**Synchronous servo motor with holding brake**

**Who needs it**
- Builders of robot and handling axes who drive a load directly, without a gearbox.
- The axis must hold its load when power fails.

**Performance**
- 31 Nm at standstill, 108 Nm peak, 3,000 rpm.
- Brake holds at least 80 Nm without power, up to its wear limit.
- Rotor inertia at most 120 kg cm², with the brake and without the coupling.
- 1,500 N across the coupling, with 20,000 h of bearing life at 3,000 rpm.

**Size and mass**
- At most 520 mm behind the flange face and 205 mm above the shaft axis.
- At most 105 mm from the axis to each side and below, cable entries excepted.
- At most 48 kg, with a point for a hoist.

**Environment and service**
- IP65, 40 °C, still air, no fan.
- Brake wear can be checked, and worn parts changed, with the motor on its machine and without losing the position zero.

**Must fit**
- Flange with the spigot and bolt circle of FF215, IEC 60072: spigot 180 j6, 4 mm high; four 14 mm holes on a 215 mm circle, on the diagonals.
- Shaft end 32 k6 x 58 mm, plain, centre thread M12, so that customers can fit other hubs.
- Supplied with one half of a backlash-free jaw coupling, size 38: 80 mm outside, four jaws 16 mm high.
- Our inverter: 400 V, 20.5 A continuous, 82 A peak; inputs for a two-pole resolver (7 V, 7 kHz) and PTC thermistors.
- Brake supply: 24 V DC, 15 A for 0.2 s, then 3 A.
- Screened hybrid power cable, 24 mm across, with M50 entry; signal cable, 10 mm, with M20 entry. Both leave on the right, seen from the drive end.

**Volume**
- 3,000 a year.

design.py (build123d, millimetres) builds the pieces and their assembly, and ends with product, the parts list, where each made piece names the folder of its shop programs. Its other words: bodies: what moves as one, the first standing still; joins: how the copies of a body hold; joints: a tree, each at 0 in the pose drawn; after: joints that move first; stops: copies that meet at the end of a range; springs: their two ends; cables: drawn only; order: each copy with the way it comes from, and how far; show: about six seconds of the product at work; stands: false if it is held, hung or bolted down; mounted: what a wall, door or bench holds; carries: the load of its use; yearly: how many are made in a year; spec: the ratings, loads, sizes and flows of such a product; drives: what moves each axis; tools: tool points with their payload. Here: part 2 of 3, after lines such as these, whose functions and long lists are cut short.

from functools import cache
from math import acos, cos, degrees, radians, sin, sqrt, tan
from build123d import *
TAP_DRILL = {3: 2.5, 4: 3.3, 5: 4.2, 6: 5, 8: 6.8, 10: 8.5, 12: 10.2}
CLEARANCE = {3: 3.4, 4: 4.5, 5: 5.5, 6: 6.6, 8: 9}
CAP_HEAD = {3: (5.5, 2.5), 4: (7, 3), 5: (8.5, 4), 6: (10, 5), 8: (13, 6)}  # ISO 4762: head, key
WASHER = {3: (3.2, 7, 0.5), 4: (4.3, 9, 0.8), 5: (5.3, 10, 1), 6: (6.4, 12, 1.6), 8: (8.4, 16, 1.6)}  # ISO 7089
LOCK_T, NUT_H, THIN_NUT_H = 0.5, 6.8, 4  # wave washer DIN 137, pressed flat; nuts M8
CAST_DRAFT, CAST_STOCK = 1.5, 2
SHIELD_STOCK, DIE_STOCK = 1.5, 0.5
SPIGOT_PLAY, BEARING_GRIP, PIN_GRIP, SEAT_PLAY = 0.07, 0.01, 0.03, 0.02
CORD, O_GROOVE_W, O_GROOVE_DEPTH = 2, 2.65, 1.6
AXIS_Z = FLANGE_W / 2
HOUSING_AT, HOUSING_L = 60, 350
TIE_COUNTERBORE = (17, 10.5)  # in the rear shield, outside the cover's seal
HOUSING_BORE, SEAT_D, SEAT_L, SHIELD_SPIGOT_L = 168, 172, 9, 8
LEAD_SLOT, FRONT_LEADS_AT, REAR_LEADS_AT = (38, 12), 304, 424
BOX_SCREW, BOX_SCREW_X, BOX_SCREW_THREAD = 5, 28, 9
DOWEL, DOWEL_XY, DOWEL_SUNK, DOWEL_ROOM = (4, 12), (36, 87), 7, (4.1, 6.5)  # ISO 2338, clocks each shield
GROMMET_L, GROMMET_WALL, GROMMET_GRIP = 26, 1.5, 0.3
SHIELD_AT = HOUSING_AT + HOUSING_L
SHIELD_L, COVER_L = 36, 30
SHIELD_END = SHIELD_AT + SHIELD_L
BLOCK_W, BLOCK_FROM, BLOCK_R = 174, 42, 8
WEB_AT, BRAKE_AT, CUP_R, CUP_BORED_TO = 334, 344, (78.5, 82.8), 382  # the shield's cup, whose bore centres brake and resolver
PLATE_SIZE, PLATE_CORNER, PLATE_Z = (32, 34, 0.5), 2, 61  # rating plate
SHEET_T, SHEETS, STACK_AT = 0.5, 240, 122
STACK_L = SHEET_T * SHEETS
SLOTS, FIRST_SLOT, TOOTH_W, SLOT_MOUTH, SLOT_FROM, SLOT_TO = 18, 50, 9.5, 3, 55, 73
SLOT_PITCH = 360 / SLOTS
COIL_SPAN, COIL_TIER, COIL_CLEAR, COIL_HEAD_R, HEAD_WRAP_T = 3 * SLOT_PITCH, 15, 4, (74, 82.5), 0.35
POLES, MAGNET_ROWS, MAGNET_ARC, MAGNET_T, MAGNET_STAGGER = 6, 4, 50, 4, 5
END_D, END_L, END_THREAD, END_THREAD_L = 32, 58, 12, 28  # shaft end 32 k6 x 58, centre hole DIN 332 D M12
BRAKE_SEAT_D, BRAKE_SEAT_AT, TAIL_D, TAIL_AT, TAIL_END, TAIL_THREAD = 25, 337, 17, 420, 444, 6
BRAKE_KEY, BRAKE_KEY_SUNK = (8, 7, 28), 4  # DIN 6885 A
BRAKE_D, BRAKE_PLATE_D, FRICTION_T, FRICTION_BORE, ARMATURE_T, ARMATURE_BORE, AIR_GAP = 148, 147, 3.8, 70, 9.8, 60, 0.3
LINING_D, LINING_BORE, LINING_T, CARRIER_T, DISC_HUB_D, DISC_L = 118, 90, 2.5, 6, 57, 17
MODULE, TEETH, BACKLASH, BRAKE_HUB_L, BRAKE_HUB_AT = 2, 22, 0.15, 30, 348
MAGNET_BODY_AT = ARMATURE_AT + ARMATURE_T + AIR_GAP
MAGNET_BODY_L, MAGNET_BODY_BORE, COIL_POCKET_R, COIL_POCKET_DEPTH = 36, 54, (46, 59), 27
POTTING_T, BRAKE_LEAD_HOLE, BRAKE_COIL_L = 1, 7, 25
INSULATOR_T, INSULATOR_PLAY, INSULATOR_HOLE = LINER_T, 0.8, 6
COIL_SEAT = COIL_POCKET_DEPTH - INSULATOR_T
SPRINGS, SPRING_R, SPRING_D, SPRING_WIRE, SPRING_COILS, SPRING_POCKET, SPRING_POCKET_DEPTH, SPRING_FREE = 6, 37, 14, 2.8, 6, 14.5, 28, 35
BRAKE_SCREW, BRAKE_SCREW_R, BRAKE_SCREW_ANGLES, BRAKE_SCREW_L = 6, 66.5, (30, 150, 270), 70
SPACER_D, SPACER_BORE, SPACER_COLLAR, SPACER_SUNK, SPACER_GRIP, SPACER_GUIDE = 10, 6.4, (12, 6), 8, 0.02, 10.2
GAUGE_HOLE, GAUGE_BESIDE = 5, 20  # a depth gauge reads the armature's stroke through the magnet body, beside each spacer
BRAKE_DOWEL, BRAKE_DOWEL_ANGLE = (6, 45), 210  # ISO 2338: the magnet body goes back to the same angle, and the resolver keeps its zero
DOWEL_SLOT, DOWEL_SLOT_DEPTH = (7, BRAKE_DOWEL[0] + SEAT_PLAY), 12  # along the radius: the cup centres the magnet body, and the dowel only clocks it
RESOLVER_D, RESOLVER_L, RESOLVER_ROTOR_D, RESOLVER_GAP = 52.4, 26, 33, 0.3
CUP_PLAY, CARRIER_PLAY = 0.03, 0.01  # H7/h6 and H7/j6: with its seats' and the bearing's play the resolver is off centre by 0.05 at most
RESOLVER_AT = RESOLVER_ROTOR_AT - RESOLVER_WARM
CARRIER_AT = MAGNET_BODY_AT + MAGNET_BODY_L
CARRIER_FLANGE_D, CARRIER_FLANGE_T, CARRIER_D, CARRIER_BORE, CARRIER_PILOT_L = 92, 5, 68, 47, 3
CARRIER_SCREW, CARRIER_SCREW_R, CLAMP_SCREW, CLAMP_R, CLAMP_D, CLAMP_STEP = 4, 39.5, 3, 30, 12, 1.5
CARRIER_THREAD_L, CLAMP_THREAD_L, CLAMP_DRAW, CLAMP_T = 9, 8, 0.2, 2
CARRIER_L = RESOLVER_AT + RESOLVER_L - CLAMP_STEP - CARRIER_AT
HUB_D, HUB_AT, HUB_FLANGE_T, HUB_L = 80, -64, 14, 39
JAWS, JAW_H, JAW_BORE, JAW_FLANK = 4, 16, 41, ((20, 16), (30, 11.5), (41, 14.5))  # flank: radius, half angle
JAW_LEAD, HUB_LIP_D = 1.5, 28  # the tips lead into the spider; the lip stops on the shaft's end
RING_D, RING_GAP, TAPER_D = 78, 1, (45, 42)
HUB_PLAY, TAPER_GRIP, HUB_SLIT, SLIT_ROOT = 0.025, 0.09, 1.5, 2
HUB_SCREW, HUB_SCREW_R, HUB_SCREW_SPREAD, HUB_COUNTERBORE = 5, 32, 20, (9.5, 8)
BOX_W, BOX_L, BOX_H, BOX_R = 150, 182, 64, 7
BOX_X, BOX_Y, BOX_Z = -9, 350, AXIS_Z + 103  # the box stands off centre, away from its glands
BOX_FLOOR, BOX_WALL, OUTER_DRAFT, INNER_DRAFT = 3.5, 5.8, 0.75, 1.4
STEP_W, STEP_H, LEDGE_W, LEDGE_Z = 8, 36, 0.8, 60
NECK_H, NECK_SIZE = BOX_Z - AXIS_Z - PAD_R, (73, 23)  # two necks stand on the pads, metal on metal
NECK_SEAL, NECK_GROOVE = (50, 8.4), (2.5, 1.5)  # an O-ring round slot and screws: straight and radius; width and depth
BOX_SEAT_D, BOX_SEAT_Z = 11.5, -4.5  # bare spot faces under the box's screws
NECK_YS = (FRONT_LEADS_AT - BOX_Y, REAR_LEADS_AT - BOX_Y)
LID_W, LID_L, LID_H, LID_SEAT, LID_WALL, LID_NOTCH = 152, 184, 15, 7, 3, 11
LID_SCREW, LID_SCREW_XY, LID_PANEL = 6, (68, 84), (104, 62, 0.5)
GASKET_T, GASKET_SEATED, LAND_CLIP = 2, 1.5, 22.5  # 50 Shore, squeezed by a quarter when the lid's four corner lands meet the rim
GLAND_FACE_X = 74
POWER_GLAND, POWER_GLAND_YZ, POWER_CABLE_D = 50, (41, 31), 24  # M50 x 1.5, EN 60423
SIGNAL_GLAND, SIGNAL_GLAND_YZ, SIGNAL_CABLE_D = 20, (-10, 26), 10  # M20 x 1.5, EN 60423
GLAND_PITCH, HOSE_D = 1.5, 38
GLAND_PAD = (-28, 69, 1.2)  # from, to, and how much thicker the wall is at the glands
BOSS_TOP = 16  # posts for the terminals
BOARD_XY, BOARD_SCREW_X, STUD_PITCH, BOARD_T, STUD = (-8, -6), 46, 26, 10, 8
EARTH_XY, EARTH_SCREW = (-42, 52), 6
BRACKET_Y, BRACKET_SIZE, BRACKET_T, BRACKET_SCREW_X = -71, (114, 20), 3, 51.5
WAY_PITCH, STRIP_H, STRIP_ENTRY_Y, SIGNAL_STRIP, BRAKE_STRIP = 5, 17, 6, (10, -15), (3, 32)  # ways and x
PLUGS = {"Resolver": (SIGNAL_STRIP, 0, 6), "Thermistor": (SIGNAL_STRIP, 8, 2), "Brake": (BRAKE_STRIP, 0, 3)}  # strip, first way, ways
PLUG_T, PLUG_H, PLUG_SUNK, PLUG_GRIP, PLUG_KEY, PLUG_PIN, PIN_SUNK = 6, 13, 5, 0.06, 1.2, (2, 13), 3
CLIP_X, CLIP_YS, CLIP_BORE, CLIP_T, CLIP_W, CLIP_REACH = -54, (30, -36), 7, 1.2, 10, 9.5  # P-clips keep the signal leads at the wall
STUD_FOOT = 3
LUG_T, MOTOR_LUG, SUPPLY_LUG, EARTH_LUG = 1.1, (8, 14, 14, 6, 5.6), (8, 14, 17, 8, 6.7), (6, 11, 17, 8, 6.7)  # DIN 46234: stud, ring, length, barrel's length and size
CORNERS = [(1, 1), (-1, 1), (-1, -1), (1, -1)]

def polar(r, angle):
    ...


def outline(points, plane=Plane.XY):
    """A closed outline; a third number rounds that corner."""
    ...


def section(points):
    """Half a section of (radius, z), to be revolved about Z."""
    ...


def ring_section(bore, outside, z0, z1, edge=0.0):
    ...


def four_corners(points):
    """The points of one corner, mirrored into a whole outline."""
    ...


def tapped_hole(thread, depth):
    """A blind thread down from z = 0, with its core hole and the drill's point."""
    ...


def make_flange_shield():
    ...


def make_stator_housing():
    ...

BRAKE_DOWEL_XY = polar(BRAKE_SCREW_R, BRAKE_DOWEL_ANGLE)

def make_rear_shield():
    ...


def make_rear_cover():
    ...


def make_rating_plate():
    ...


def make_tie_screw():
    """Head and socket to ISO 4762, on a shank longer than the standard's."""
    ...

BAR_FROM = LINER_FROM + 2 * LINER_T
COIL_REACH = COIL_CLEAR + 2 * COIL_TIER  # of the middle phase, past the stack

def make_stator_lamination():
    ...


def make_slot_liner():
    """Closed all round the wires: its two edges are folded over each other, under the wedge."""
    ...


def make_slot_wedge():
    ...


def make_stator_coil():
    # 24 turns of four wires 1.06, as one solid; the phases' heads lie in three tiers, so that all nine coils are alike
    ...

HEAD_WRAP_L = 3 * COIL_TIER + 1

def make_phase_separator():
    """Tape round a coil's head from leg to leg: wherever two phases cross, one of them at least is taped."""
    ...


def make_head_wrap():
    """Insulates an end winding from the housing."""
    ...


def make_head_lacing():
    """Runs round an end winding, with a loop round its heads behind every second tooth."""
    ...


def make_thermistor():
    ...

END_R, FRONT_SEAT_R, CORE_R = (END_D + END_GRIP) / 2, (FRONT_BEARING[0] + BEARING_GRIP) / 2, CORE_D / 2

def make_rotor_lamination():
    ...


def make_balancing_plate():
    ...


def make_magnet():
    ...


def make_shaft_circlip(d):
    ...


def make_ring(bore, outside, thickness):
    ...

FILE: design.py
def make_o_ring(bore):
    with BuildPart() as ring:
        Torus(bore / 2 + CORD / 2, CORD / 2)
    return ring.part


# ================================================================ brake
BRAKE_SCREW_PLACES = [polar(BRAKE_SCREW_R, a) for a in BRAKE_SCREW_ANGLES]
GAUGE_PLACES = [polar(BRAKE_SCREW_R, a + GAUGE_BESIDE) for a in BRAKE_SCREW_ANGLES]
SPRING_PLACES = [polar(SPRING_R, k * 360 / SPRINGS) for k in range(SPRINGS)]
BRAKE_KEYWAY_TO = BRAKE_SEAT_D / 2 + 3.3


def tooth_flank(backlash, radii):
    """(radius, half angle) along an involute flank of 20 degrees."""
    base = MODULE * TEETH / 2 * cos(radians(20))
    involute = lambda angle: degrees(tan(angle) - angle)
    return [(r, 90 / TEETH - degrees(backlash / (MODULE * TEETH)) + involute(radians(20)) - involute(acos(min(base / r, 1)))) for r in radii]


def toothed_outline(flank):
    with BuildSketch() as sketch:
        with BuildLine():
            for k in range(TEETH):
                a, b = k * 360 / TEETH, (k + 1) * 360 / TEETH
                (root, at_root), (tip, at_tip) = flank[0], flank[-1]
                Spline([polar(r, a - half) for r, half in flank])
                ThreePointArc(polar(tip, a - at_tip), polar(tip, a), polar(tip, a + at_tip))
                Spline([polar(r, a + half) for r, half in flank[::-1]])
                ThreePointArc(polar(root, a + at_root), polar(root, (a + b) / 2), polar(root, b - at_root))
        make_face()
    return sketch.sketch


PITCH_R = MODULE * TEETH / 2
HUB_FLANK = tooth_flank(BACKLASH, [PITCH_R + MODULE * k for k in (-1.25, -0.65, -0.3, 0.1, 0.5, 1)])
DISC_FLANK = tooth_flank(0, [PITCH_R + MODULE * k for k in (-0.65, -0.3, 0.1, 0.6, 1.15)])


def make_brake_hub():
    with BuildPart() as hub:
        revolve(ring_section(BRAKE_SEAT_D, 2 * (PITCH_R + MODULE), 0, BRAKE_HUB_L, 0.5), Axis.Z)
        extrude(toothed_outline([*HUB_FLANK, *tooth_flank(BACKLASH, [PITCH_R + 1.1 * MODULE])]), BRAKE_HUB_L, mode=Mode.INTERSECT)
        Box(BRAKE_KEYWAY_TO, BRAKE_KEY[0], BRAKE_HUB_L, align=(Align.MIN, Align.CENTER, Align.MIN), mode=Mode.SUBTRACT)
    return hub.part


DISC_BORE = 2 * DISC_FLANK[0][0]
DISC_OUTSIDE = [(DISC_HUB_D / 2 - 0.5, DISC_L), (DISC_HUB_D / 2, DISC_L - 0.5), (DISC_HUB_D / 2, CARRIER_T), (LINING_D / 2, CARRIER_T), (LINING_D / 2, 0)]


def make_brake_disc():
    with BuildPart() as disc:
        revolve(section([(DISC_BORE / 2 + 0.6, 0), (DISC_BORE / 2, 0.6), (DISC_BORE / 2, DISC_L - 0.6), (DISC_BORE / 2 + 0.6, DISC_L), *DISC_OUTSIDE]), Axis.Z)
        extrude(toothed_outline([(DISC_BORE / 2 - 0.3, DISC_FLANK[0][1]), *DISC_FLANK]), DISC_L, mode=Mode.SUBTRACT)
    return disc.part


def brake_plate(bore, hole):
    with BuildSketch() as sketch:
        Circle(BRAKE_PLATE_D / 2)
        Circle(bore / 2, mode=Mode.SUBTRACT)
        with Locations(*BRAKE_SCREW_PLACES):
            Circle(hole / 2, mode=Mode.SUBTRACT)
        with Locations(BRAKE_DOWEL_XY):
            Circle(CLEARANCE[BRAKE_DOWEL[0]] / 2, mode=Mode.SUBTRACT)
    return sketch.sketch


def make_friction_plate():
    with BuildPart() as plate:
        extrude(brake_plate(FRICTION_BORE, CLEARANCE[BRAKE_SCREW]), FRICTION_T)
    return plate.part


def make_armature():
    with BuildPart() as armature:
        extrude(brake_plate(ARMATURE_BORE, SPACER_GUIDE), ARMATURE_T)
    return armature.part


BRAKE_LEAD_PLACE = (0, sum(COIL_POCKET_R) / 2)
CARRIER_SCREW_PLACES = [polar(CARRIER_SCREW_R, a) for a in BRAKE_SCREW_ANGLES]


def make_magnet_body():
    with BuildPart() as body:
        revolve(ring_section(MAGNET_BODY_BORE, BRAKE_D, 0, MAGNET_BODY_L, 0.6), Axis.Z)
        revolve(ring_section(2 * COIL_POCKET_R[0], 2 * COIL_POCKET_R[1], 0, COIL_POCKET_DEPTH), Axis.Z, mode=Mode.SUBTRACT)
        for places, d, depth in ((SPRING_PLACES, SPRING_POCKET, SPRING_POCKET_DEPTH), (BRAKE_SCREW_PLACES, SPACER_D - SPACER_GRIP, SPACER_SUNK),
                                 (GAUGE_PLACES, GAUGE_HOLE, MAGNET_BODY_L),
                                 (BRAKE_SCREW_PLACES, CLEARANCE[BRAKE_SCREW], MAGNET_BODY_L), ([BRAKE_LEAD_PLACE], BRAKE_LEAD_HOLE, MAGNET_BODY_L)):
            with Locations(*places):
                Cylinder(d / 2, depth, align=(Align.CENTER, Align.CENTER, Align.MIN), mode=Mode.SUBTRACT)
        with BuildSketch():
            with Locations(BRAKE_DOWEL_XY):
                SlotOverall(*DOWEL_SLOT, rotation=BRAKE_DOWEL_ANGLE)
        extrude(amount=DOWEL_SLOT_DEPTH, mode=Mode.SUBTRACT)
        with Locations(*[(*p, MAGNET_BODY_L) for p in CARRIER_SCREW_PLACES]):
            add(tapped_hole(CARRIER_SCREW, CARRIER_THREAD_L), mode=Mode.SUBTRACT)
    return body.part


def make_coil_insulator():
    """Keeps the coil off the pocket's floor, and its leads off the edge of their hole."""
    with BuildPart() as insulator:
        with BuildSketch():
            Circle(COIL_POCKET_R[1] - INSULATOR_PLAY / 2)
            Circle(COIL_POCKET_R[0] + INSULATOR_PLAY / 2, mode=Mode.SUBTRACT)
            with Locations(BRAKE_LEAD_PLACE):
                Circle(INSULATOR_HOLE / 2, mode=Mode.SUBTRACT)
        extrude(amount=INSULATOR_T)
    return insulator.part


def make_brake_coil():
    # the accelerating section of thick wire lies inside, the holding section over it, with a tap between them; as one solid
    with BuildPart() as coil:
        a, b, front = COIL_POCKET_R[0] + POTTING_T, COIL_POCKET_R[1] - POTTING_T, COIL_SEAT - BRAKE_COIL_L
        revolve(section([(a, front, 1), (b, front, 1), (b, COIL_SEAT), (a, COIL_SEAT)]), Axis.Z)
    return coil.part


def make_coil_potting():
    with BuildPart() as resin:
        revolve(ring_section(2 * COIL_POCKET_R[0] + 0.04, 2 * COIL_POCKET_R[1] - 0.04, 0.5, COIL_SEAT), Axis.Z)
        add(make_brake_coil(), mode=Mode.SUBTRACT)
    return resin.part


SPRING_FITTED = SPRING_POCKET_DEPTH + AIR_GAP


def make_brake_spring():
    with BuildPart() as spring:
        revolve(ring_section(SPRING_D - 2 * SPRING_WIRE, SPRING_D, 0, SPRING_FITTED), Axis.Z)
    return spring.part


SPACER_L = MAGNET_BODY_AT - BRAKE_AT - FRICTION_T + SPACER_SUNK
SPACER_SHANK = [(SPACER_D / 2 - 0.3, SPACER_L), (SPACER_D / 2, SPACER_L - 0.8), (SPACER_D / 2, SPACER_COLLAR[1]), (SPACER_COLLAR[0] / 2, SPACER_COLLAR[1]), (SPACER_COLLAR[0] / 2, 0)]


def make_brake_spacer():
    """Its length fixes the gap. Pressed home in the magnet body, it guides the armature, and its collar keeps that on."""
    with BuildPart() as spacer:
        revolve(section([(SPACER_BORE / 2, 0), (SPACER_BORE / 2, SPACER_L), *SPACER_SHANK]), Axis.Z)
    return spacer.part


# ================================================================ resolver
CARRIER_PILOT_R = (MAGNET_BODY_BORE - CARRIER_PLAY) / 2
CARRIER_FRONT = [(CARRIER_PILOT_R - 0.5, -CARRIER_PILOT_L), (CARRIER_PILOT_R, 0.5 - CARRIER_PILOT_L), (CARRIER_PILOT_R, 0), (CARRIER_FLANGE_D / 2, 0)]
CARRIER_REAR = [(CARRIER_D / 2 - 0.3, CARRIER_L), (CARRIER_D / 2, CARRIER_L - 0.3), (CARRIER_D / 2, CARRIER_FLANGE_T), (CARRIER_FLANGE_D / 2, CARRIER_FLANGE_T)]
CARRIER_SEAT_R, CARRIER_SEAT_Z = (RESOLVER_D + SEAT_PLAY) / 2, RESOLVER_AT - CARRIER_AT
CARRIER_SEAT = [(CARRIER_SEAT_R + 0.5, CARRIER_L), (CARRIER_SEAT_R, CARRIER_L - 0.5), (CARRIER_SEAT_R, CARRIER_SEAT_Z), (CARRIER_BORE / 2, CARRIER_SEAT_Z), (CARRIER_BORE / 2, -CARRIER_PILOT_L)]
CLAMP_PLACES = [polar(CLAMP_R, a) for a in BRAKE_SCREW_ANGLES]


def make_resolver_carrier():
    with BuildPart() as carrier:
        revolve(section([*CARRIER_FRONT, *CARRIER_REAR[::-1], *CARRIER_SEAT]), Axis.Z)
        with Locations(*[(*p, CARRIER_FLANGE_T) for p in CARRIER_SCREW_PLACES]):
            Hole(CLEARANCE[CARRIER_SCREW] / 2)
        with Locations(*[(*p, CARRIER_L) for p in CLAMP_PLACES]):
            add(tapped_hole(CLAMP_SCREW, CLAMP_THREAD_L), mode=Mode.SUBTRACT)
    return carrier.part


def make_resolver_stator():
    with BuildPart() as stator:
        revolve(ring_section(RESOLVER_ROTOR_D + 2 * RESOLVER_GAP, RESOLVER_D, 0, RESOLVER_L, 0.3), Axis.Z)
    return stator.part


def make_resolver_rotor():
    with BuildPart() as rotor:
        revolve(ring_section(TAIL_D, RESOLVER_ROTOR_D, 0, RESOLVER_L, 0.3), Axis.Z)
    return rotor.part


def make_resolver_clamp():
    """A synchro clamp: its rim bears on the stator before its foot reaches the carrier."""
    foot = CLAMP_R - RESOLVER_D / 2 - 0.3
    with BuildPart() as clamp:
        revolve(section([(1.6, CLAMP_DRAW), (foot, CLAMP_DRAW), (foot, CLAMP_STEP), (CLAMP_D / 2, CLAMP_STEP), (CLAMP_D / 2, CLAMP_STEP + CLAMP_T), (1.6, CLAMP_STEP + CLAMP_T)]), Axis.Z)
    return clamp.part


# ================================================================ coupling half; the hub's z = 0 is the face between its jaws
RING_L, SHAFT_END_Z, SLIT_FROM = HUB_L - HUB_FLANGE_T - RING_GAP, -END_L - HUB_AT, HUB_FLANGE_T + SLIT_ROOT
TAPER_SLOPE, HUB_BORE_R = (TAPER_D[0] - TAPER_D[1]) / 2 / (HUB_L - HUB_FLANGE_T), END_R + HUB_PLAY / 2
HUB_SCREW_PLACES = [polar(HUB_SCREW_R, k * 360 / JAWS + s * HUB_SCREW_SPREAD) for k in range(JAWS) for s in (-1, 1)]
FORCING_PLACES = [polar(HUB_SCREW_R, k * 360 / JAWS) for k in range(JAWS)]
NECK_ROOT_R, NECK_END_R = ((d + TAPER_GRIP) / 2 for d in TAPER_D)
HUB_BACK = [(NECK_END_R - 0.5, HUB_L), (NECK_END_R + 0.5 * TAPER_SLOPE, HUB_L - 0.5), (NECK_ROOT_R, HUB_FLANGE_T), (HUB_D / 2 - 0.8, HUB_FLANGE_T), (HUB_D / 2, HUB_FLANGE_T - 0.8)]
HUB_BORE = [(HUB_BORE_R + 0.8, HUB_L), (HUB_BORE_R, HUB_L - 0.8), (HUB_BORE_R, SHAFT_END_Z), (HUB_LIP_D / 2, SHAFT_END_Z), (HUB_LIP_D / 2, 0.8), (HUB_LIP_D / 2 + 0.8, 0)]


def jaw_flank(side):
    return [polar(r, side * (180 / JAWS - half)) for r, half in JAW_FLANK]


def jaw_gap():
    """Between two jaws, whose flanks are hollow for the spider's crowned teeth."""
    with BuildSketch() as gap:
        with BuildLine():
            a, b = [ThreePointArc(*jaw_flank(side)) for side in (1, -1)]
            Line(a @ 0, b @ 0)
            Polyline(a @ 1, (HUB_D * 0.7, 0), b @ 1)
        make_face()
    return gap.sketch


def make_jaw_hub():
    with BuildPart() as hub:
        revolve(section([*HUB_BACK, (HUB_D / 2, -JAW_H), (JAW_BORE / 2, -JAW_H), (JAW_BORE / 2, 0), *HUB_BORE[::-1]]), Axis.Z)
        with BuildSketch():
            with PolarLocations(0, JAWS):
                add(jaw_gap())
        extrude(amount=-JAW_H, mode=Mode.SUBTRACT)
        tips = hub.edges().filter_by(GeomType.CIRCLE).group_by(Axis.Z)[0]
        chamfer([edge for edge in tips if Vector(edge.arc_center.X, edge.arc_center.Y).length > 1], JAW_LEAD)
        with Locations((0, 0, SLIT_FROM)), PolarLocations(0, 2, 0, 180):
            Box(HUB_D, HUB_SLIT, HUB_L, align=(Align.CENTER, Align.CENTER, Align.MIN), mode=Mode.SUBTRACT)
        with Locations(*[Location((*p, 0), (180, 0, 0)) for p in HUB_SCREW_PLACES]):
            CounterBoreHole(CLEARANCE[HUB_SCREW] / 2, HUB_COUNTERBORE[0] / 2, HUB_COUNTERBORE[1], HUB_FLANGE_T + 1)
        with Locations(*[(*p, HUB_FLANGE_T / 2) for p in FORCING_PLACES]):  # threads that force the ring off
            Cylinder(HUB_SCREW / 2, HUB_FLANGE_T, mode=Mode.SUBTRACT)
    return hub.part


RING_MOUTH_R = TAPER_D[1] / 2 + RING_L * TAPER_SLOPE
RING_BORE = [(RING_MOUTH_R + 0.8, 0), (RING_MOUTH_R - 0.8 * TAPER_SLOPE, 0.8), (TAPER_D[1] / 2, RING_L)]


def make_clamping_ring():
    with BuildPart() as ring:
        revolve(section([*RING_BORE, (RING_D / 2 - 0.5, RING_L), (RING_D / 2, RING_L - 0.5), (RING_D / 2, 0.5), (RING_D / 2 - 0.5, 0)]), Axis.Z)
        with Locations(*[(*p, RING_L) for p in HUB_SCREW_PLACES]):
            Hole(HUB_SCREW / 2)
    return ring.part


# ================================================================ terminal box; its z = 0 is the underside of the floor
LID_SCREW_PLACES = [(sx * LID_SCREW_XY[0], sy * LID_SCREW_XY[1]) for sx, sy in CORNERS]
NECK_PLACES = [(-BOX_X, y) for y in NECK_YS]
BOX_SCREW_PLACES = [(x + s * BOX_SCREW_X, y) for x, y in NECK_PLACES for s in (-1, 1)]
BOARD_SCREW_PLACES = [(BOARD_XY[0] + s * BOARD_SCREW_X, BOARD_XY[1]) for s in (-1, 1)]
BRACKET_SCREW_PLACES = [(s * BRACKET_SCREW_X, BRACKET_Y) for s in (-1, 1)]
CLIP_PLACES = [(CLIP_X, y) for y in CLIP_YS]
POSTS = [(5, BOARD_SCREW_PLACES), (4, [*BRACKET_SCREW_PLACES, *CLIP_PLACES]), (EARTH_SCREW, [EARTH_XY])]
STEP_POCKET, STEP_POCKET_X, CORNER_POCKET = (46, 7.6), -BOX_W / 2 - 1.2, (-73.5, 81, 13)
POST_THREAD, LID_THREAD, POST_CLIP = 9, 14, 15.5
GLANDS = [(POWER_GLAND, POWER_GLAND_YZ, 57), (SIGNAL_GLAND, SIGNAL_GLAND_YZ, 30)]  # thread, place, spot face


def neck_band(width):
    """A band about the middle line of a neck's O-ring."""
    straight, r = NECK_SEAL
    with BuildSketch() as sketch:
        SlotCenterToCenter(straight, 2 * r + width)
        SlotCenterToCenter(straight, 2 * r - width, mode=Mode.SUBTRACT)
    return sketch.sketch


def box_room(inset, z):
    """The opening between the walls, round the four corner posts."""
    a, b = BOX_W / 2 - inset, BOX_L / 2 - inset
    return outline(four_corners([(a, b - POST_CLIP, 6), (a - POST_CLIP, b, 6)]), Plane.XY.offset(z))


def gland_face(y, z):
    return Plane(origin=(GLAND_FACE_X, y, z), x_dir=(0, 1, 0), z_dir=(1, 0, 0))


@cache
def box_casting():
    top, inset = BOX_H + DIE_STOCK, LEDGE_W + LEDGE_Z * tan(radians(OUTER_DRAFT))
    rim = BOX_WALL - (top - BOX_FLOOR) * tan(radians(INNER_DRAFT))
    with BuildPart() as room:
        extrude(box_room(rim, top), BOX_FLOOR - top, taper=INNER_DRAFT)
        fillet(room.faces().sort_by(Axis.Z)[0].edges(), 1.2)
        pad = BOX_W / 2 - BOX_WALL - GLAND_PAD[2]
        extrude(outline([(pad, GLAND_PAD[0] + 3), (pad + 6, GLAND_PAD[0] - 3), (pad + 6, GLAND_PAD[1] + 4), (pad, GLAND_PAD[1] - 2)], Plane.XY.offset(BOX_FLOOR)), top - BOX_FLOOR, taper=INNER_DRAFT, mode=Mode.SUBTRACT)
        for thread, places in POSTS:
            with Locations(*[(*p, BOX_FLOOR - 1) for p in places]):
                Cone(thread + 1.5, thread + 0.8, BOSS_TOP + DIE_STOCK + 1 - BOX_FLOOR, align=(Align.CENTER, Align.CENTER, Align.MIN), mode=Mode.SUBTRACT)
    with BuildPart() as casting:
        with BuildSketch():
            RectangleRounded(BOX_W, BOX_L, BOX_R)
        extrude(amount=LEDGE_Z, taper=OUTER_DRAFT)
        fillet(casting.faces().sort_by(Axis.Z)[-1].edges(), LEDGE_W - 0.2)
        with BuildSketch(Plane.XY.offset(LEDGE_Z)):
            RectangleRounded(BOX_W - 2 * inset, BOX_L - 2 * inset, BOX_R - inset)
        extrude(amount=top - LEDGE_Z, taper=OUTER_DRAFT)
        with BuildSketch():
            with Locations((-BOX_W / 2 - STEP_W, 0)):
                RectangleRounded(STEP_W + 14, BOX_L - 0.4, 3, align=(Align.MIN, Align.CENTER))
        extrude(amount=STEP_H, taper=OUTER_DRAFT)
        with BuildSketch():
            with Locations(*NECK_PLACES):
                SlotOverall(*NECK_SIZE)
        extrude(amount=-NECK_H - DIE_STOCK, taper=2)
        add(room.part, mode=Mode.SUBTRACT)
        with BuildSketch():  # the step is cored out from below
            with Locations((STEP_POCKET_X, 0)), GridLocations(0, STEP_POCKET[0] + 3, 1, 3):
                SlotOverall(*STEP_POCKET, rotation=90)
            with Locations((CORNER_POCKET[0], 0)), GridLocations(0, 2 * CORNER_POCKET[1], 1, 2):
                Circle(CORNER_POCKET[2] / 2)
        extrude(amount=STEP_H - 4, taper=1.5, mode=Mode.SUBTRACT)
        with Locations(*LID_SCREW_PLACES):  # and so are the corner posts
            Cone(3.8, 2.7, BOX_H - LID_THREAD - 6.5, align=(Align.CENTER, Align.CENTER, Align.MIN), mode=Mode.SUBTRACT)
        for thread, places, z, depth in [(LID_SCREW, LID_SCREW_PLACES, top, LID_THREAD + 2), *[(*post, BOSS_TOP + DIE_STOCK, POST_THREAD) for post in POSTS]]:
            with Locations(*[(*p, z) for p in places]):  # cored leads for the drills
                Cone(TAP_DRILL[thread] / 2 - 0.8, TAP_DRILL[thread] / 2 - 0.25, depth + 1, align=(Align.CENTER, Align.CENTER, Align.MAX), mode=Mode.SUBTRACT)
        with Locations(*[(*p, BOX_SEAT_Z + DIE_STOCK) for p in BOX_SCREW_PLACES]):
            Cone(2.45, 2, NECK_H + 2 * DIE_STOCK + BOX_SEAT_Z, align=(Align.CENTER, Align.CENTER, Align.MAX), mode=Mode.SUBTRACT)
            Cone(BOX_SEAT_D / 2 - 0.8, BOX_SEAT_D / 2 - 0.3, BOX_FLOOR - BOX_SEAT_Z, align=(Align.CENTER, Align.CENTER, Align.MIN), mode=Mode.SUBTRACT)
        with BuildSketch(Plane.XY.offset(-NECK_H - DIE_STOCK)):
            with Locations(*NECK_PLACES):
                SlotOverall(*LEAD_SLOT)
        extrude(amount=NECK_H + BOX_FLOOR + 1, taper=-3, mode=Mode.SUBTRACT)
    return casting.part


def make_terminal_box():
    with BuildPart() as box:
        add(box_casting())
        split(bisect_by=Plane.XY.offset(BOX_H), keep=Keep.BOTTOM)
        split(bisect_by=Plane.XY.offset(-NECK_H), keep=Keep.TOP)
        with Locations(*[(*p, BOX_H) for p in LID_SCREW_PLACES]):
            add(tapped_hole(LID_SCREW, LID_THREAD), mode=Mode.SUBTRACT)
        with Locations(*[(*p, BOX_FLOOR) for p in BOX_SCREW_PLACES]):
            CounterBoreHole(CLEARANCE[BOX_SCREW] / 2, BOX_SEAT_D / 2, BOX_FLOOR - BOX_SEAT_Z, NECK_H + BOX_FLOOR)
        with BuildSketch(Plane.XY.offset(-NECK_H)):
            with Locations(*NECK_PLACES):
                add(neck_band(NECK_GROOVE[0]))
        extrude(amount=NECK_GROOVE[1], mode=Mode.SUBTRACT)
        for thread, places in POSTS:
            with Locations(*[(*p, BOSS_TOP) for p in places]):
                Cylinder(thread + 1.5, 2, align=(Align.CENTER, Align.CENTER, Align.MIN), mode=Mode.SUBTRACT)
                add(tapped_hole(thread, POST_THREAD), mode=Mode.SUBTRACT)
        for thread, place, spot in GLANDS:
            with Locations(gland_face(*place)):
                Cylinder(spot / 2, 3, align=(Align.CENTER, Align.CENTER, Align.MIN), mode=Mode.SUBTRACT)
                Cylinder(thread / 2, 14, mode=Mode.SUBTRACT)
    return box.part

def make_neck_o_ring():
    """46 x 2, as it lies in its oval groove."""
    straight, r = NECK_SEAL
    with BuildPart() as ring:
        with BuildSketch(Plane.YZ):
            with Locations((r, 0), (-r, 0)):
                Circle(CORD / 2)
        extrude(amount=straight / 2, both=True)
        for side in (1, -1):
            with BuildSketch(Plane.YZ.offset(side * straight / 2)):
                with Locations((-side * r, 0)):
                    Circle(CORD / 2)
            revolve(axis=Axis((side * straight / 2, 0, 0), (0, 0, 1)), revolution_arc=180)
    return ring.part


def make_lead_grommet():
    """Lines a neck and the slot under it; its z = 0 is the box's floor."""
    length, width = LEAD_SLOT
    with BuildPart() as grommet:
        with BuildSketch():
            SlotOverall(length + 6, width + 6)
        extrude(amount=GROMMET_WALL)
        with BuildSketch():
            SlotOverall(length + GROMMET_GRIP, width + GROMMET_GRIP)
        extrude(amount=-GROMMET_L)
        chamfer(grommet.faces().sort_by(Axis.Z)[0].edges(), 0.8)
        with BuildSketch():
            SlotOverall(length - 2 * GROMMET_WALL, width - 2 * GROMMET_WALL)
        extrude(amount=GROMMET_L, both=True, mode=Mode.SUBTRACT)
    return grommet.part


def between_lands(inset, clip):
    """The lid's underside without its corners."""
    a, b = LID_W / 2 - inset, LID_L / 2 - inset
    return four_corners([(a, b - clip + 2 * inset), (a - clip + 2 * inset, b)])


def make_lid_gasket():
    with BuildPart() as gasket:
        with BuildSketch():
            add(outline(between_lands(2, LAND_CLIP + 0.5)))
            add(box_room(5, 0), mode=Mode.SUBTRACT)
        extrude(amount=GASKET_T)
    return gasket.part


def lid_crown(inset, notch, z):
    """The raised middle, which leaves a seat at each corner."""
    a, b, (x, y) = LID_W / 2 - inset, LID_L / 2 - inset, LID_SCREW_XY
    return outline(four_corners([(a, y - notch, 4), (x - notch, y - notch, 9), (x - notch, b, 4)]), Plane.XY.offset(z))


@cache
def lid_casting():
    foot = GASKET_SEATED + DIE_STOCK
    with BuildPart() as lands:
        with BuildSketch(Plane.XY.offset(-DIE_STOCK)):
            RectangleRounded(LID_W - 3, LID_L - 3, BOX_R - 0.5)
            add(outline(between_lands(0, LAND_CLIP + 1)), mode=Mode.SUBTRACT)
        extrude(amount=-GASKET_SEATED, taper=4)
    with BuildPart() as room:
        extrude(lid_crown(5, LID_NOTCH + 1.5, -DIE_STOCK), LID_H - LID_WALL + DIE_STOCK, taper=3)
        fillet(room.faces().sort_by(Axis.Z)[-1].edges(), 1.5)
    with BuildPart() as lid:
        with BuildSketch(Plane.XY.offset(-DIE_STOCK)):
            RectangleRounded(LID_W, LID_L, BOX_R + 1)
        extrude(amount=LID_SEAT + DIE_STOCK, taper=2)
        fillet(lid.faces().sort_by(Axis.Z)[-1].edges(), 1)
        extrude(lid_crown(1.5, LID_NOTCH - 1.5, LID_SEAT), LID_H - LID_SEAT, taper=4)
        fillet(lid.faces().sort_by(Axis.Z)[-1].edges(), 2)
        with BuildSketch(Plane.XY.offset(LID_H)):
            RectangleRounded(*LID_PANEL[:2], 6)
        extrude(amount=-LID_PANEL[2], taper=30, mode=Mode.SUBTRACT)
        add(room.part, mode=Mode.SUBTRACT)
        add(lands.part)
        with Locations(*[(*p, -foot) for p in LID_SCREW_PLACES]):
            Cone(CLEARANCE[LID_SCREW] / 2 + 0.5, CLEARANCE[LID_SCREW] / 2, LID_SEAT + foot, align=(Align.CENTER, Align.CENTER, Align.MIN), mode=Mode.SUBTRACT)
    return lid.part


def make_lid():
    """Its z = 0 is the milled face for the gasket; the bare lands under it stop the squeeze and earth the lid."""
    with BuildPart() as lid:
        add(lid_casting())
        split(bisect_by=Plane.XY.offset(-GASKET_SEATED), keep=Keep.TOP)
        with BuildSketch():
            add(outline(between_lands(-1, LAND_CLIP)))
        extrude(amount=-GASKET_T, mode=Mode.SUBTRACT)
    return lid.part


# ================================================================ glands and terminals
def hexagon(af, z0, z1, edge=0.8, over_corners=None):
    rim = (over_corners or 1.18 * af) / 2
    with BuildPart() as part:
        with BuildSketch(Plane.XY.offset(z0)):
            RegularPolygon(af / 2, 6, major_radius=False)
        extrude(amount=z1 - z0)
        revolve(section([(0, z0), (af * 0.49, z0), (rim, z0 + edge), (rim, z1 - edge), (af * 0.49, z1), (0, z1)]), Axis.Z, mode=Mode.INTERSECT)
    return part.part


POWER_GLAND_L, POWER_STUB_L, SIGNAL_GLAND_L, STUB_INSIDE = 44, 62, 26, 10
STUB_CORE_D = 6
STUB_CORES = [polar(5.3, a) for a in (45, 135, 225, 315)]
INSERT_L, POWER_INSERT_END, POWER_INSERT_D, SIGNAL_INSERT_D = 16, POWER_GLAND_L + 4, 42, SIGNAL_CABLE_D + 4
POWER_GLAND_BORE, POWER_INSERT_GRIP, SIGNAL_INSERT_GRIP = 38, 1.2, 0.3  # the grips are a side
BEDDING_D, BRAID_T, BRAKE_CORES_OFF = 20, 0.4, 8  # all cores lie in the bedding, inside the screen
JACKET_FROM, FOLD_L = 3, 25  # the screen is folded back over the jacket's end, and stops short of the insert
FINGERS, FINGER_T, FINGER_SLIT, FINGER_ROOT_D, FINGER_L, FINGER_FLARE, FINGER_PRESS = 12, 0.3, 2, 36, 18, (1, 2), 0.3  # the gland's contact spring
CONTACT_SEAT = POWER_INSERT_END - INSERT_L - FINGER_T


def make_power_gland():
    with BuildPart() as gland:
        revolve(section([(0, -8), (POWER_GLAND / 2, -8), (POWER_GLAND / 2, 0), (28, 0), (28, 6, 1), (24.5, 6), (24.5, POWER_GLAND_L, 2), (0, POWER_GLAND_L)]), Axis.Z)
        add(hexagon(52, 8, 23, 2, 55))
        add(hexagon(51, 25, 40, 2, 54))
        with Locations((0, 0, POWER_GLAND_L)):
            CounterBoreHole(POWER_GLAND_BORE / 2, POWER_INSERT_D / 2, POWER_GLAND_L - CONTACT_SEAT)
    return gland.part


def make_gland_insert(cable, grip, outside, end):
    """The cap nut squeezes it on to the cable's jacket."""
    with BuildPart() as insert:
        revolve(section([(cable / 2 - grip, end - INSERT_L), (outside / 2, end - INSERT_L), (outside / 2, end, 1), (cable / 2 - grip, end)]), Axis.Z)
    return insert.part


def make_gland_contact():
    """Its rim is clamped on the gland's shoulder, at z = 0; its fingers point into the box, and press on the folded screen all round."""
    root, tip, (flare, flare_l) = FINGER_ROOT_D / 2, POWER_CABLE_D / 2 + BRAID_T - FINGER_PRESS, FINGER_FLARE
    finger = [(root, 0), (tip, -FINGER_L), (tip + flare, -FINGER_L - flare_l)]
    with BuildPart() as contact:
        revolve(section([(POWER_INSERT_D / 2, 0), (POWER_INSERT_D / 2, FINGER_T), (root, FINGER_T), *finger, *[(r + FINGER_T, z) for r, z in finger[::-1]]]), Axis.Z)
        with BuildSketch(Plane.XY.offset(-FINGER_SLIT / 2)):
            with PolarLocations(root, FINGERS):
                Rectangle(root, FINGER_SLIT)
        extrude(amount=-FINGER_L - flare_l, mode=Mode.SUBTRACT)
    return contact.part


def make_power_stub():
    """The cable's jacket."""
    return make_ring(BEDDING_D + 2 * BRAID_T, POWER_CABLE_D, POWER_STUB_L - JACKET_FROM)


def make_cable_screen():
    """The braid runs under the jacket, and is folded back over its end, at z = 0."""
    inner, outer, end = BEDDING_D / 2, POWER_CABLE_D / 2, POWER_STUB_L - JACKET_FROM
    with BuildPart() as screen:
        revolve(section([(inner, end), (inner, -BRAID_T, BRAID_T), (outer + BRAID_T, -BRAID_T, BRAID_T), (outer + BRAID_T, FOLD_L),
                         (outer, FOLD_L), (outer, 0), (inner + BRAID_T, 0), (inner + BRAID_T, end)]), Axis.Z)
    return screen.part


def make_cable_bedding():
    with BuildPart() as bedding:
        Cylinder(BEDDING_D / 2, STUB_INSIDE + POWER_STUB_L, align=(Align.CENTER, Align.CENTER, Align.MIN))
        with Locations(*STUB_CORES):
            Hole(STUB_CORE_D / 2)
    return bedding.part


def make_cable_hose():
    """Guards the jacket against chafing, and is cut off with the cable. It ends at the gland's mouth, outside the seal."""
    return make_ring(POWER_CABLE_D - 0.4, HOSE_D, POWER_STUB_L - POWER_INSERT_END)


def make_stub_core():
    with BuildPart() as core:
        Cylinder(STUB_CORE_D / 2, STUB_INSIDE + POWER_STUB_L, align=(Align.CENTER, Align.CENTER, Align.MIN))
    return core.part


def make_signal_gland():
    with BuildPart() as gland:
        revolve(section([(0, -8), (SIGNAL_GLAND / 2, -8), (SIGNAL_GLAND / 2, 0), (12.5, 0), (12.5, 1.5), (10, 1.5), (10, 10), (11.5, 10), (11.5, SIGNAL_GLAND_L, 4), (0, SIGNAL_GLAND_L)]), Axis.Z)
        add(hexagon(24, 1.5, 7))
        add(hexagon(24, 8.5, 20))
        Hole(SIGNAL_CABLE_D / 2 + 2)
    return gland.part


def make_signal_stub():
    with BuildPart() as stub:
        revolve(section([(0, -STUB_INSIDE), (SIGNAL_CABLE_D / 2, -STUB_INSIDE), (SIGNAL_CABLE_D / 2, SIGNAL_GLAND_L + 5, 1), (0, SIGNAL_GLAND_L + 5)]), Axis.Z)
    return stub.part


STUD_XS, STUD_AF, STUD_SUNK = (-STUD_PITCH, 0, STUD_PITCH), 13, 6


def make_terminal_board():
    with BuildPart() as board:
        with BuildSketch():
            RectangleRounded(3 * STUD_PITCH + 2, 28, 3)
        extrude(amount=BOARD_T)
        with BuildSketch():
            SlotOverall(2 * BOARD_SCREW_X + 12, 16)
        extrude(amount=6)
        with Locations((0, 0, BOARD_T)), GridLocations(STUD_PITCH, 0, 2, 1):
            Box(2, 28, 18, align=(Align.CENTER, Align.CENTER, Align.MIN))
        with BuildSketch(Plane.XY.offset(BOARD_T)):
            with GridLocations(STUD_PITCH, 0, 3, 1):
                RegularPolygon(STUD_AF / 2, 6, major_radius=False)
        extrude(amount=-STUD_SUNK, mode=Mode.SUBTRACT)
        with GridLocations(2 * BOARD_SCREW_X, 0, 2, 1):
            Hole(CLEARANCE[5] / 2)
    return board.part


STUD_L = 21


def make_terminal_stud():
    """Its z = 0 is the face that the first lug lies on."""
    with BuildPart() as stud:
        with BuildSketch():
            RegularPolygon(STUD_AF / 2, 6, major_radius=False)
        extrude(amount=-STUD_SUNK - STUD_FOOT)
        revolve(section([(0, 0), (STUD / 2, 0), (STUD / 2, STUD_L - 0.6), (STUD / 2 - 0.6, STUD_L), (0, STUD_L)]), Axis.Z)
    return stud.part


def make_ring_lug(stud, ring, length, barrel_l, barrel_d):
    """The barrel points along +x."""
    with BuildPart() as lug:
        with BuildSketch():
            Circle(ring / 2)
            Rectangle(length - barrel_l + 2, 5, align=(Align.MIN, Align.CENTER))
            Circle(WASHER[stud][0] / 2, mode=Mode.SUBTRACT)
        extrude(amount=LUG_T)
        with BuildSketch(Plane.YZ.offset(length - barrel_l)):
            with Locations((0, barrel_d / 2 + 0.1)):
                Circle(barrel_d / 2)
        extrude(amount=barrel_l)
    return lug.part


def strip_screws(ways, x=0):
    return [(x + s * (ways * WAY_PITCH / 2 + 3.7), 0) for s in (-1, 1)]


def strip_ways(ways, x=0):
    return [x + (k - (ways - 1) / 2) * WAY_PITCH for k in range(ways)]


STRIP_SCREW_PLACES = [*strip_screws(*SIGNAL_STRIP), *strip_screws(*BRAKE_STRIP)]
CONTACT_Z, CONTACT_SIZE = 6, (3.6, 17, 5)


def plug_outline(ways, thick=PLUG_T):
    """The key stands beside the first way; no two plugs have the same number of ways."""
    with BuildSketch() as sketch:
        Rectangle(ways * WAY_PITCH - 1.6, thick)
        with Locations((strip_ways(ways)[0], -PLUG_T / 2)):
            Rectangle(PLUG_KEY, 2 * PLUG_KEY)
    return sketch.sketch


def plug_ways(name):
    strip, first, ways = PLUGS[name]
    return strip_ways(*strip)[first:first + ways]


def plug_x(name):
    return (plug_ways(name)[0] + plug_ways(name)[-1]) / 2


def make_terminal_strip(ways, at):
    """Spring clamps for the supply's cores in front, sockets for the motor's plugs behind."""
    with BuildPart() as strip:
        extrude(outline([(-10, 0), (10, 0), (10, STRIP_H, 0.5), (-10, STRIP_H, 1.5)], Plane.YZ), ways * WAY_PITCH / 2, both=True)
        Box(ways * WAY_PITCH + 14, 12, 4, align=(Align.CENTER, Align.CENTER, Align.MIN))
        with Locations(*strip_screws(ways)):
            Hole(CLEARANCE[3] / 2)
        with Locations(*[(x, 0, CONTACT_Z) for x in strip_ways(ways)]):
            Box(*CONTACT_SIZE, align=(Align.CENTER, Align.CENTER, Align.MIN), mode=Mode.SUBTRACT)
            with GridLocations(0, 2 * STRIP_ENTRY_Y, 1, 2):
                Cylinder(1.6, STRIP_H, align=(Align.CENTER, Align.CENTER, Align.MIN), mode=Mode.SUBTRACT)
            with Locations((0, -2)):
                Box(3, 2, STRIP_H, align=(Align.CENTER, Align.CENTER, Align.MIN), mode=Mode.SUBTRACT)
        with BuildSketch(Plane.XY.offset(STRIP_H)):
            for name, (its_strip, _, count) in PLUGS.items():
                if its_strip == (ways, at):
                    with Locations((plug_x(name) - at, STRIP_ENTRY_Y)):
                        add(plug_outline(count, PLUG_T - PLUG_GRIP))
        extrude(amount=-PLUG_SUNK, mode=Mode.SUBTRACT)
    return strip.part


def make_terminal_contact():
    with BuildPart() as contact:
        Box(*CONTACT_SIZE, align=(Align.CENTER, Align.CENTER, Align.MIN))
        with Locations((0, STRIP_ENTRY_Y, CONTACT_SIZE[2])):
            Hole(PLUG_PIN[0] / 2, PIN_SUNK)
    return contact.part


def make_plug(name):
    """Crimped on at the bench; it passes through a lead grommet."""
    ways = PLUGS[name][2]
    with BuildPart() as plug:
        extrude(plug_outline(ways), PLUG_H)
        chamfer(plug.faces().sort_by(Axis.Z)[0].edges(), 0.4)
        with GridLocations(WAY_PITCH, 0, ways, 1):
            Hole(PLUG_PIN[0] / 2)
    return plug.part


def make_lead_clip():
    """Its origin is under its screw."""
    r = CLIP_BORE / 2 + CLIP_T
    with BuildPart() as clip:
        with BuildSketch(Plane.XZ):
            with Locations((-CLIP_REACH, 0)):
                Rectangle(CLIP_REACH + CLIP_W / 2, 2 * CLIP_T, align=(Align.MIN, Align.MIN))
            with Locations((-CLIP_REACH, r + 0.1)):
                Circle(r)
                Circle(CLIP_BORE / 2, mode=Mode.SUBTRACT)
        extrude(amount=CLIP_W / 2, both=True)
        Hole(CLEARANCE[4] / 2)
    return clip.part


def make_terminal_bracket():
    with BuildPart() as bracket:
        with BuildSketch():
            RectangleRounded(*BRACKET_SIZE, 3)
        extrude(amount=BRACKET_T)
        with GridLocations(2 * BRACKET_SCREW_X, 0, 2, 1):
            Hole(CLEARANCE[4] / 2)
        with Locations(*STRIP_SCREW_PLACES):
            Hole(3 / 2)
    return bracket.part


# ================================================================ standard fasteners
def make_lifting_eye():
    """A swivel eye M10, as one solid."""
    with BuildPart() as eye:
        revolve(section([(0, -17), (4.2, -17), (5, -16.2), (5, 0), (15, 0), (15, 3, 1), (8, 8), (0, 8)]), Axis.Z)
        with Locations((0, 0, 22.5)):
            Torus(17.5, 5, rotation=(90, 0, 0))
    return eye.part


def shank(d, length):
    return section([(0, -length), (d / 2 - 0.6, -length), (d / 2, 0.6 - length), (d / 2, 0), (0, 0)])


def make_lock_washer(d):
    return make_ring(*WASHER[d][:2], LOCK_T)


def make_dowel(d, length):
    with BuildPart() as pin:
        Cylinder(d / 2, length, align=(Align.CENTER, Align.CENTER, Align.MIN))
        chamfer(pin.edges().filter_by(GeomType.CIRCLE), d / 10)
    return pin.part


def make_cap_screw(d, length):
    head, key = CAP_HEAD[d]
    with BuildPart() as screw:
        revolve(shank(d, length), Axis.Z)
        revolve(section([(0, 0), (head / 2, 0), (head / 2, 0.9 * d), (head / 2 - 0.1 * d, d), (0, d)]), Axis.Z)
        with BuildSketch(Plane.XY.offset(d)):
            RegularPolygon(key / 2, 6, major_radius=False)
        extrude(amount=-0.55 * d, mode=Mode.SUBTRACT)
    return screw.part


def make_hex_screw(length):
    """ISO 4017 M6."""
    with BuildPart() as screw:
        revolve(shank(6, length), Axis.Z)
        add(hexagon(10, 0, 4, 0.6))
    return screw.part


def make_nut(height):
    with BuildPart() as nut:
        add(hexagon(13, 0, height))
        Hole(STUD / 2)
    return nut.part


# ================================================================ places
MOTOR = Plane(origin=(0, 0, AXIS_Z), x_dir=(-1, 0, 0), z_dir=(0, 1, 0)).location
BOX = Location((BOX_X, BOX_Y, BOX_Z))
FLIP = Rot(180, 0, 0)


def on_axis(station, angle=0, xy=(0, 0)):
    return MOTOR * Rot(0, 0, angle) * Pos(*xy, station)


def in_box(x, y, z, angle=0):
    return BOX * Pos(x, y, z) * Rot(0, 0, angle)


PHASES = range(3)
COILS = [(phase, FIRST_SLOT + 2 * SLOT_PITCH * phase + 2 * COIL_SPAN * k) for phase in PHASES for k in range(3)]
SLOT_ANGLES = [FIRST_SLOT + k * SLOT_PITCH for k in range(SLOTS)]
MAGNETS = [(row, pole * 360 / POLES + (row - (MAGNET_ROWS - 1) / 2) * MAGNET_STAGGER) for row in range(MAGNET_ROWS) for pole in range(POLES)]
THERMISTORS = [(phase, COILS[3 * phase][1] + COIL_SPAN) for phase in PHASES]
STAR_ANGLE = 320
THERMISTOR_R = BAR_FROM - 1.5
TIE_SEAT_AT = SHIELD_END - TIE_COUNTERBORE[1]
CLAMP_TOP = CARRIER_AT + CARRIER_L + CLAMP_STEP + CLAMP_T
STUD_PLACES = [(BOARD_XY[0] + x, BOARD_XY[1]) for x in STUD_XS]
MOTOR_LUG_Z = BOSS_TOP + BOARD_T + STUD_FOOT
SUPPLY_LUG_Z = MOTOR_LUG_Z + LUG_T + THIN_NUT_H
STRIP_Z = BOSS_TOP + BRACKET_T
CONTACT_TOP = STRIP_Z + CONTACT_Z + CONTACT_SIZE[2]
PLUG_Z, PIN_Z = STRIP_Z + STRIP_H - PLUG_SUNK, CONTACT_TOP - PIN_SUNK
LID_Z = BOX_H + GASKET_SEATED
POWER_ENTRY, SIGNAL_ENTRY = BOX * gland_face(*POWER_GLAND_YZ).location, BOX * gland_face(*SIGNAL_GLAND_YZ).location
PLATE_SEAT = on_axis(SHIELD_AT - SHIELD_STOCK, 0, (-BLOCK_W / 2, PLATE_Z)) * Rot(0, CAST_DRAFT - 90, 0) * Pos(SHIELD_L / 2 + SHIELD_STOCK, 0, 0)


def coil_front(phase):
    return STACK_AT - COIL_REACH + (phase - 1) * COIL_TIER


def coil_rear(phase):
    return coil_front(phase) + STACK_L + 2 * COIL_REACH


HEAD_WRAPS_AT = (coil_front(0), coil_rear(2) - HEAD_WRAP_L)


# ================================================================ wiring
RIGHT, LEFT, REAR, FRONT, UP, DOWN = [1, 0, 0], [-1, 0, 0], [0, 1, 0], [0, -1, 0], [0, 0, 1], [0, 0, -1]
COIL_LEAD_R, LINK_BEND = (60, 66, 72), 9
LINK_AT, STAR_LINK_AT, BEAD_LINK_AT = (293, 293, 301), (294, 297, 305), 300  # the links lie close on the rear heads
PIN_TOP, BUNDLE_PITCH = PIN_Z + PLUG_PIN[1], 1.7
MOTOR_SIDE, SUPPLY_SIDE = BRACKET_Y + STRIP_ENTRY_Y, BRACKET_Y - STRIP_ENTRY_Y
SIGNAL_WAYS, BRAKE_WAYS = strip_ways(*SIGNAL_STRIP), strip_ways(*BRAKE_STRIP)
STUB_X = GLAND_FACE_X - STUB_INSIDE


def motor_point(r, angle, station):
    return list(on_axis(station, angle, (r, 0)).position)


def box_point(x, y, z):
    return list(in_box(x, y, z).position)


def barrel_end(lug, place, z, way):
    """Where a wire enters a lug that points along way."""
    return box_point(place[0] + way[0] * lug[2], place[1] + way[1] * lug[2], z + lug[4] / 2), [-v for v in way]


def wire(d, colour, *stops):
    return {"d": d, "finish": f"{colour} plastic", "through": [["stator", point, way] for point, way in stops]}


def link(d, colour, start, end, level, bend):
    """From one place on the end winding round to another; a place is radius, angle and station."""
    turn = 1 if end[1] > start[1] else -1
    along = lambda angle: [turn * sin(radians(angle)), 0, turn * cos(radians(angle))]
    a, b = start[1] + turn * degrees(bend / start[0]), end[1] - turn * degrees(bend / end[0])
    return wire(d, colour, (motor_point(*start), REAR), (motor_point(*start[:2], level - bend), REAR), (motor_point(start[0], a, level), along(a)),
                (motor_point(end[0], b, level), along(b)), (motor_point(*end[:2], level - bend), FRONT), (motor_point(*end), FRONT))


def into_terminal(x, y, z=CONTACT_TOP):
    return (box_point(x, y, z + 10), DOWN), (box_point(x, y, z), DOWN)


def winding_wires():
    for phase, colour in zip(PHASES, ("black", "red", "blue")):
        r, first, rear, slot_x = COIL_LEAD_R[phase], COILS[3 * phase][1], coil_rear(phase), 12 * (phase - 1)
        for k in range(2):
            yield link(3, colour, (r, first + (2 * k + 1) * COIL_SPAN, rear), (r, first + (2 * k + 2) * COIL_SPAN, rear), LINK_AT[phase], LINK_BEND)
        yield link(3, colour, (COIL_LEAD_R[2] - 3, first + 5 * COIL_SPAN, rear), (75.5 + 2.5 * phase, STAR_ANGLE + 2 * (phase - 1), coil_rear(0) + 18), STAR_LINK_AT[phase], LINK_BEND)
        turn = [([-28, FRONT_LEADS_AT, AXIS_Z + 56], [0.7, 0, 0.7])], [], [([33, FRONT_LEADS_AT + 2, AXIS_Z + 61], [-0.9, 0, 0.4])]
        straight = [(motor_point(r, first, FRONT_LEADS_AT - 15), REAR)] if rear < FRONT_LEADS_AT - 15 else []
        yield wire(4, colour, (motor_point(r, first, rear), REAR), *straight, *turn[phase], ([slot_x, FRONT_LEADS_AT, AXIS_Z + 82], UP),
                   ([slot_x, FRONT_LEADS_AT, BOX_Z + 8], UP), barrel_end(MOTOR_LUG, STUD_PLACES[phase], MOTOR_LUG_Z, FRONT))


def thermistor_wires():
    beads = [(THERMISTOR_R, a, coil_rear(phase) - 1) for phase, a in THERMISTORS]
    for a, b in zip(beads, beads[1:]):
        yield link(1.2, "white", a, b, BEAD_LINK_AT, 6)
    for bead, slot_x, way in ((beads[0], -6, 8), (beads[2], 6, 9)):
        yield wire(1.2, "white", (motor_point(*bead), REAR), (motor_point(*bead[:2], 298), REAR), (motor_point(bead[0], bead[1] - 12, 309), [cos(radians(bead[1] + 78)), 0, -sin(radians(bead[1] + 78))]),
                   ([slot_x, FRONT_LEADS_AT, AXIS_Z + 80], UP), ([slot_x, FRONT_LEADS_AT, BOX_Z + 50], UP), *into_terminal(SIGNAL_WAYS[way], MOTOR_SIDE, PIN_TOP))


def rear_wires():
    """Resolver and brake leads rise through the rear shield, and run as a bundle through two clips at the box's left wall to their plugs."""
    def to_strip(k, slot_x, way_x):
        across, up, level = BUNDLE_PITCH * (k % 3 - 1), BUNDLE_PITCH * (k // 3 - 1), PIN_TOP + 16 + 1.4 * k
        x, y, z = CLIP_X - CLIP_REACH + across, NECK_YS[1] - across, BOSS_TOP + CLIP_BORE / 2 + CLIP_T + up
        return (([slot_x, REAR_LEADS_AT, AXIS_Z + 76], UP), ([slot_x, REAR_LEADS_AT, BOX_Z + z - 10], UP), (box_point(slot_x - BOX_X - 10, y, z), LEFT),
                (box_point(x + 14, y, z), LEFT), (box_point(x, y - 14, z), FRONT), (box_point(x, CLIP_YS[1] - CLIP_W, z), FRONT), (box_point(x, MOTOR_SIDE, z + 19), UP),
                (box_point(x + 12, MOTOR_SIDE, level), RIGHT), (box_point(way_x - 7, MOTOR_SIDE, level), RIGHT), *into_terminal(way_x, MOTOR_SIDE, PIN_TOP))

    for k, colour in enumerate(("pink", "grey", "red", "blue", "yellow", "green")):
        x, back = 2 * k - 13, RESOLVER_AT + RESOLVER_L
        yield wire(1.2, colour, ([x, back, AXIS_Z + 20], REAR), ([x, back + 10, AXIS_Z + 30], UP), *to_strip(k, x, SIGNAL_WAYS[k]))
    for k, colour in enumerate(("white", "red", "blue")):
        x, z = 1.8 * (k - 1), AXIS_Z + BRAKE_LEAD_PLACE[1]
        yield wire(1.6, colour, ([x, MAGNET_BODY_AT + COIL_SEAT, z], REAR), ([x, CARRIER_AT + 2, z], REAR), *to_strip(6 + k, 4 + 2.5 * k, BRAKE_WAYS[k]))


def supply_wires():
    (gy, gz), (sy, sz) = POWER_GLAND_YZ, SIGNAL_GLAND_YZ
    core = lambda k: (box_point(STUB_X, gy + STUB_CORES[k][0], gz + STUB_CORES[k][1]), LEFT)
    for k, (x, y) in zip((2, 0, 1), STUD_PLACES):
        lane = gy + STUB_CORES[k][0]
        yield wire(STUB_CORE_D, "black", core(k), (box_point(x + lane - y - SUPPLY_LUG[2], lane, gz + STUB_CORES[k][1]), LEFT), barrel_end(SUPPLY_LUG, (x, y), SUPPLY_LUG_Z, REAR))
    yield wire(STUB_CORE_D, "green", core(3), barrel_end(EARTH_LUG, EARTH_XY, BOSS_TOP, RIGHT))
    for k, colour in enumerate(("white", "red", "blue")):
        z, lane = gz + 2.5 * (k - 1), 50 + 2.2 * k
        yield wire(2, colour, (box_point(STUB_X, gy - BRAKE_CORES_OFF, z), LEFT), (box_point(lane, gy - 23, z + 2), FRONT), (box_point(lane, -15, 50), FRONT), (box_point(lane, -55, 52), FRONT),
                   *into_terminal(BRAKE_WAYS[k], SUPPLY_SIDE))
    for k, (way, colour) in enumerate(zip((0, 1, 2, 3, 4, 5, 8, 9), ("pink", "grey", "red", "blue", "yellow", "green", "white", "brown"))):
        (y, z), level = polar(3, 45 * k), 66 - 1.3 * k
        yield wire(1.2, colour, (box_point(STUB_X, sy + y, sz + z), LEFT), (box_point(56.5 + y / 2, sy - 11, sz + z + 2), FRONT), (box_point(60, -60, level), FRONT), (box_point(46, SUPPLY_SIDE, level), LEFT),
                   (box_point(SIGNAL_WAYS[way] + 12, SUPPLY_SIDE, level), LEFT), *into_terminal(SIGNAL_WAYS[way], SUPPLY_SIDE))


if __name__ == "__main__":
    stator_sheet, rotor_sheet, liner, wedge, coil = make_stator_lamination(), make_rotor_lamination(), make_slot_liner(), make_slot_wedge(), make_stator_coil()
    magnet, balance, thermistor = make_magnet(), make_balancing_plate(), make_thermistor()
    hub_clip, lining, spring, spacer = make_shaft_circlip(25), make_ring(LINING_BORE, LINING_D, LINING_T), make_brake_spring(), make_brake_spacer()
    shield_seal, neck_seal, clamp, core = make_o_ring(SEAT_D - 2 * CORD), make_neck_o_ring(), make_resolver_clamp(), make_stub_core()
    stud, contact, dowel, grommet, wrap = make_terminal_stud(), make_terminal_contact(), make_dowel(*DOWEL), make_lead_grommet(), make_head_wrap()
    separator, lacing, plug_pin, lead_clip, tie_screw = make_phase_separator(), make_head_lacing(), make_dowel(*PLUG_PIN), make_lead_clip(), make_tie_screw()
    washer6, washer8, lock = make_ring(*WASHER[6]), make_ring(*WASHER[8]), {d: make_lock_washer(d) for d in WASHER}
    assembly = Compound(children=[
        on_axis(0) * make_flange_shield(),  # Flange shield-1
        on_axis(HOUSING_AT) * make_stator_housing(),  # Stator housing-1
        on_axis(SHIELD_AT) * make_rear_shield(),  # Rear shield-1
        on_axis(SHIELD_END) * make_rear_cover(),  # Rear cover-1
        PLATE_SEAT * make_rating_plate(),  # Rating plate-1
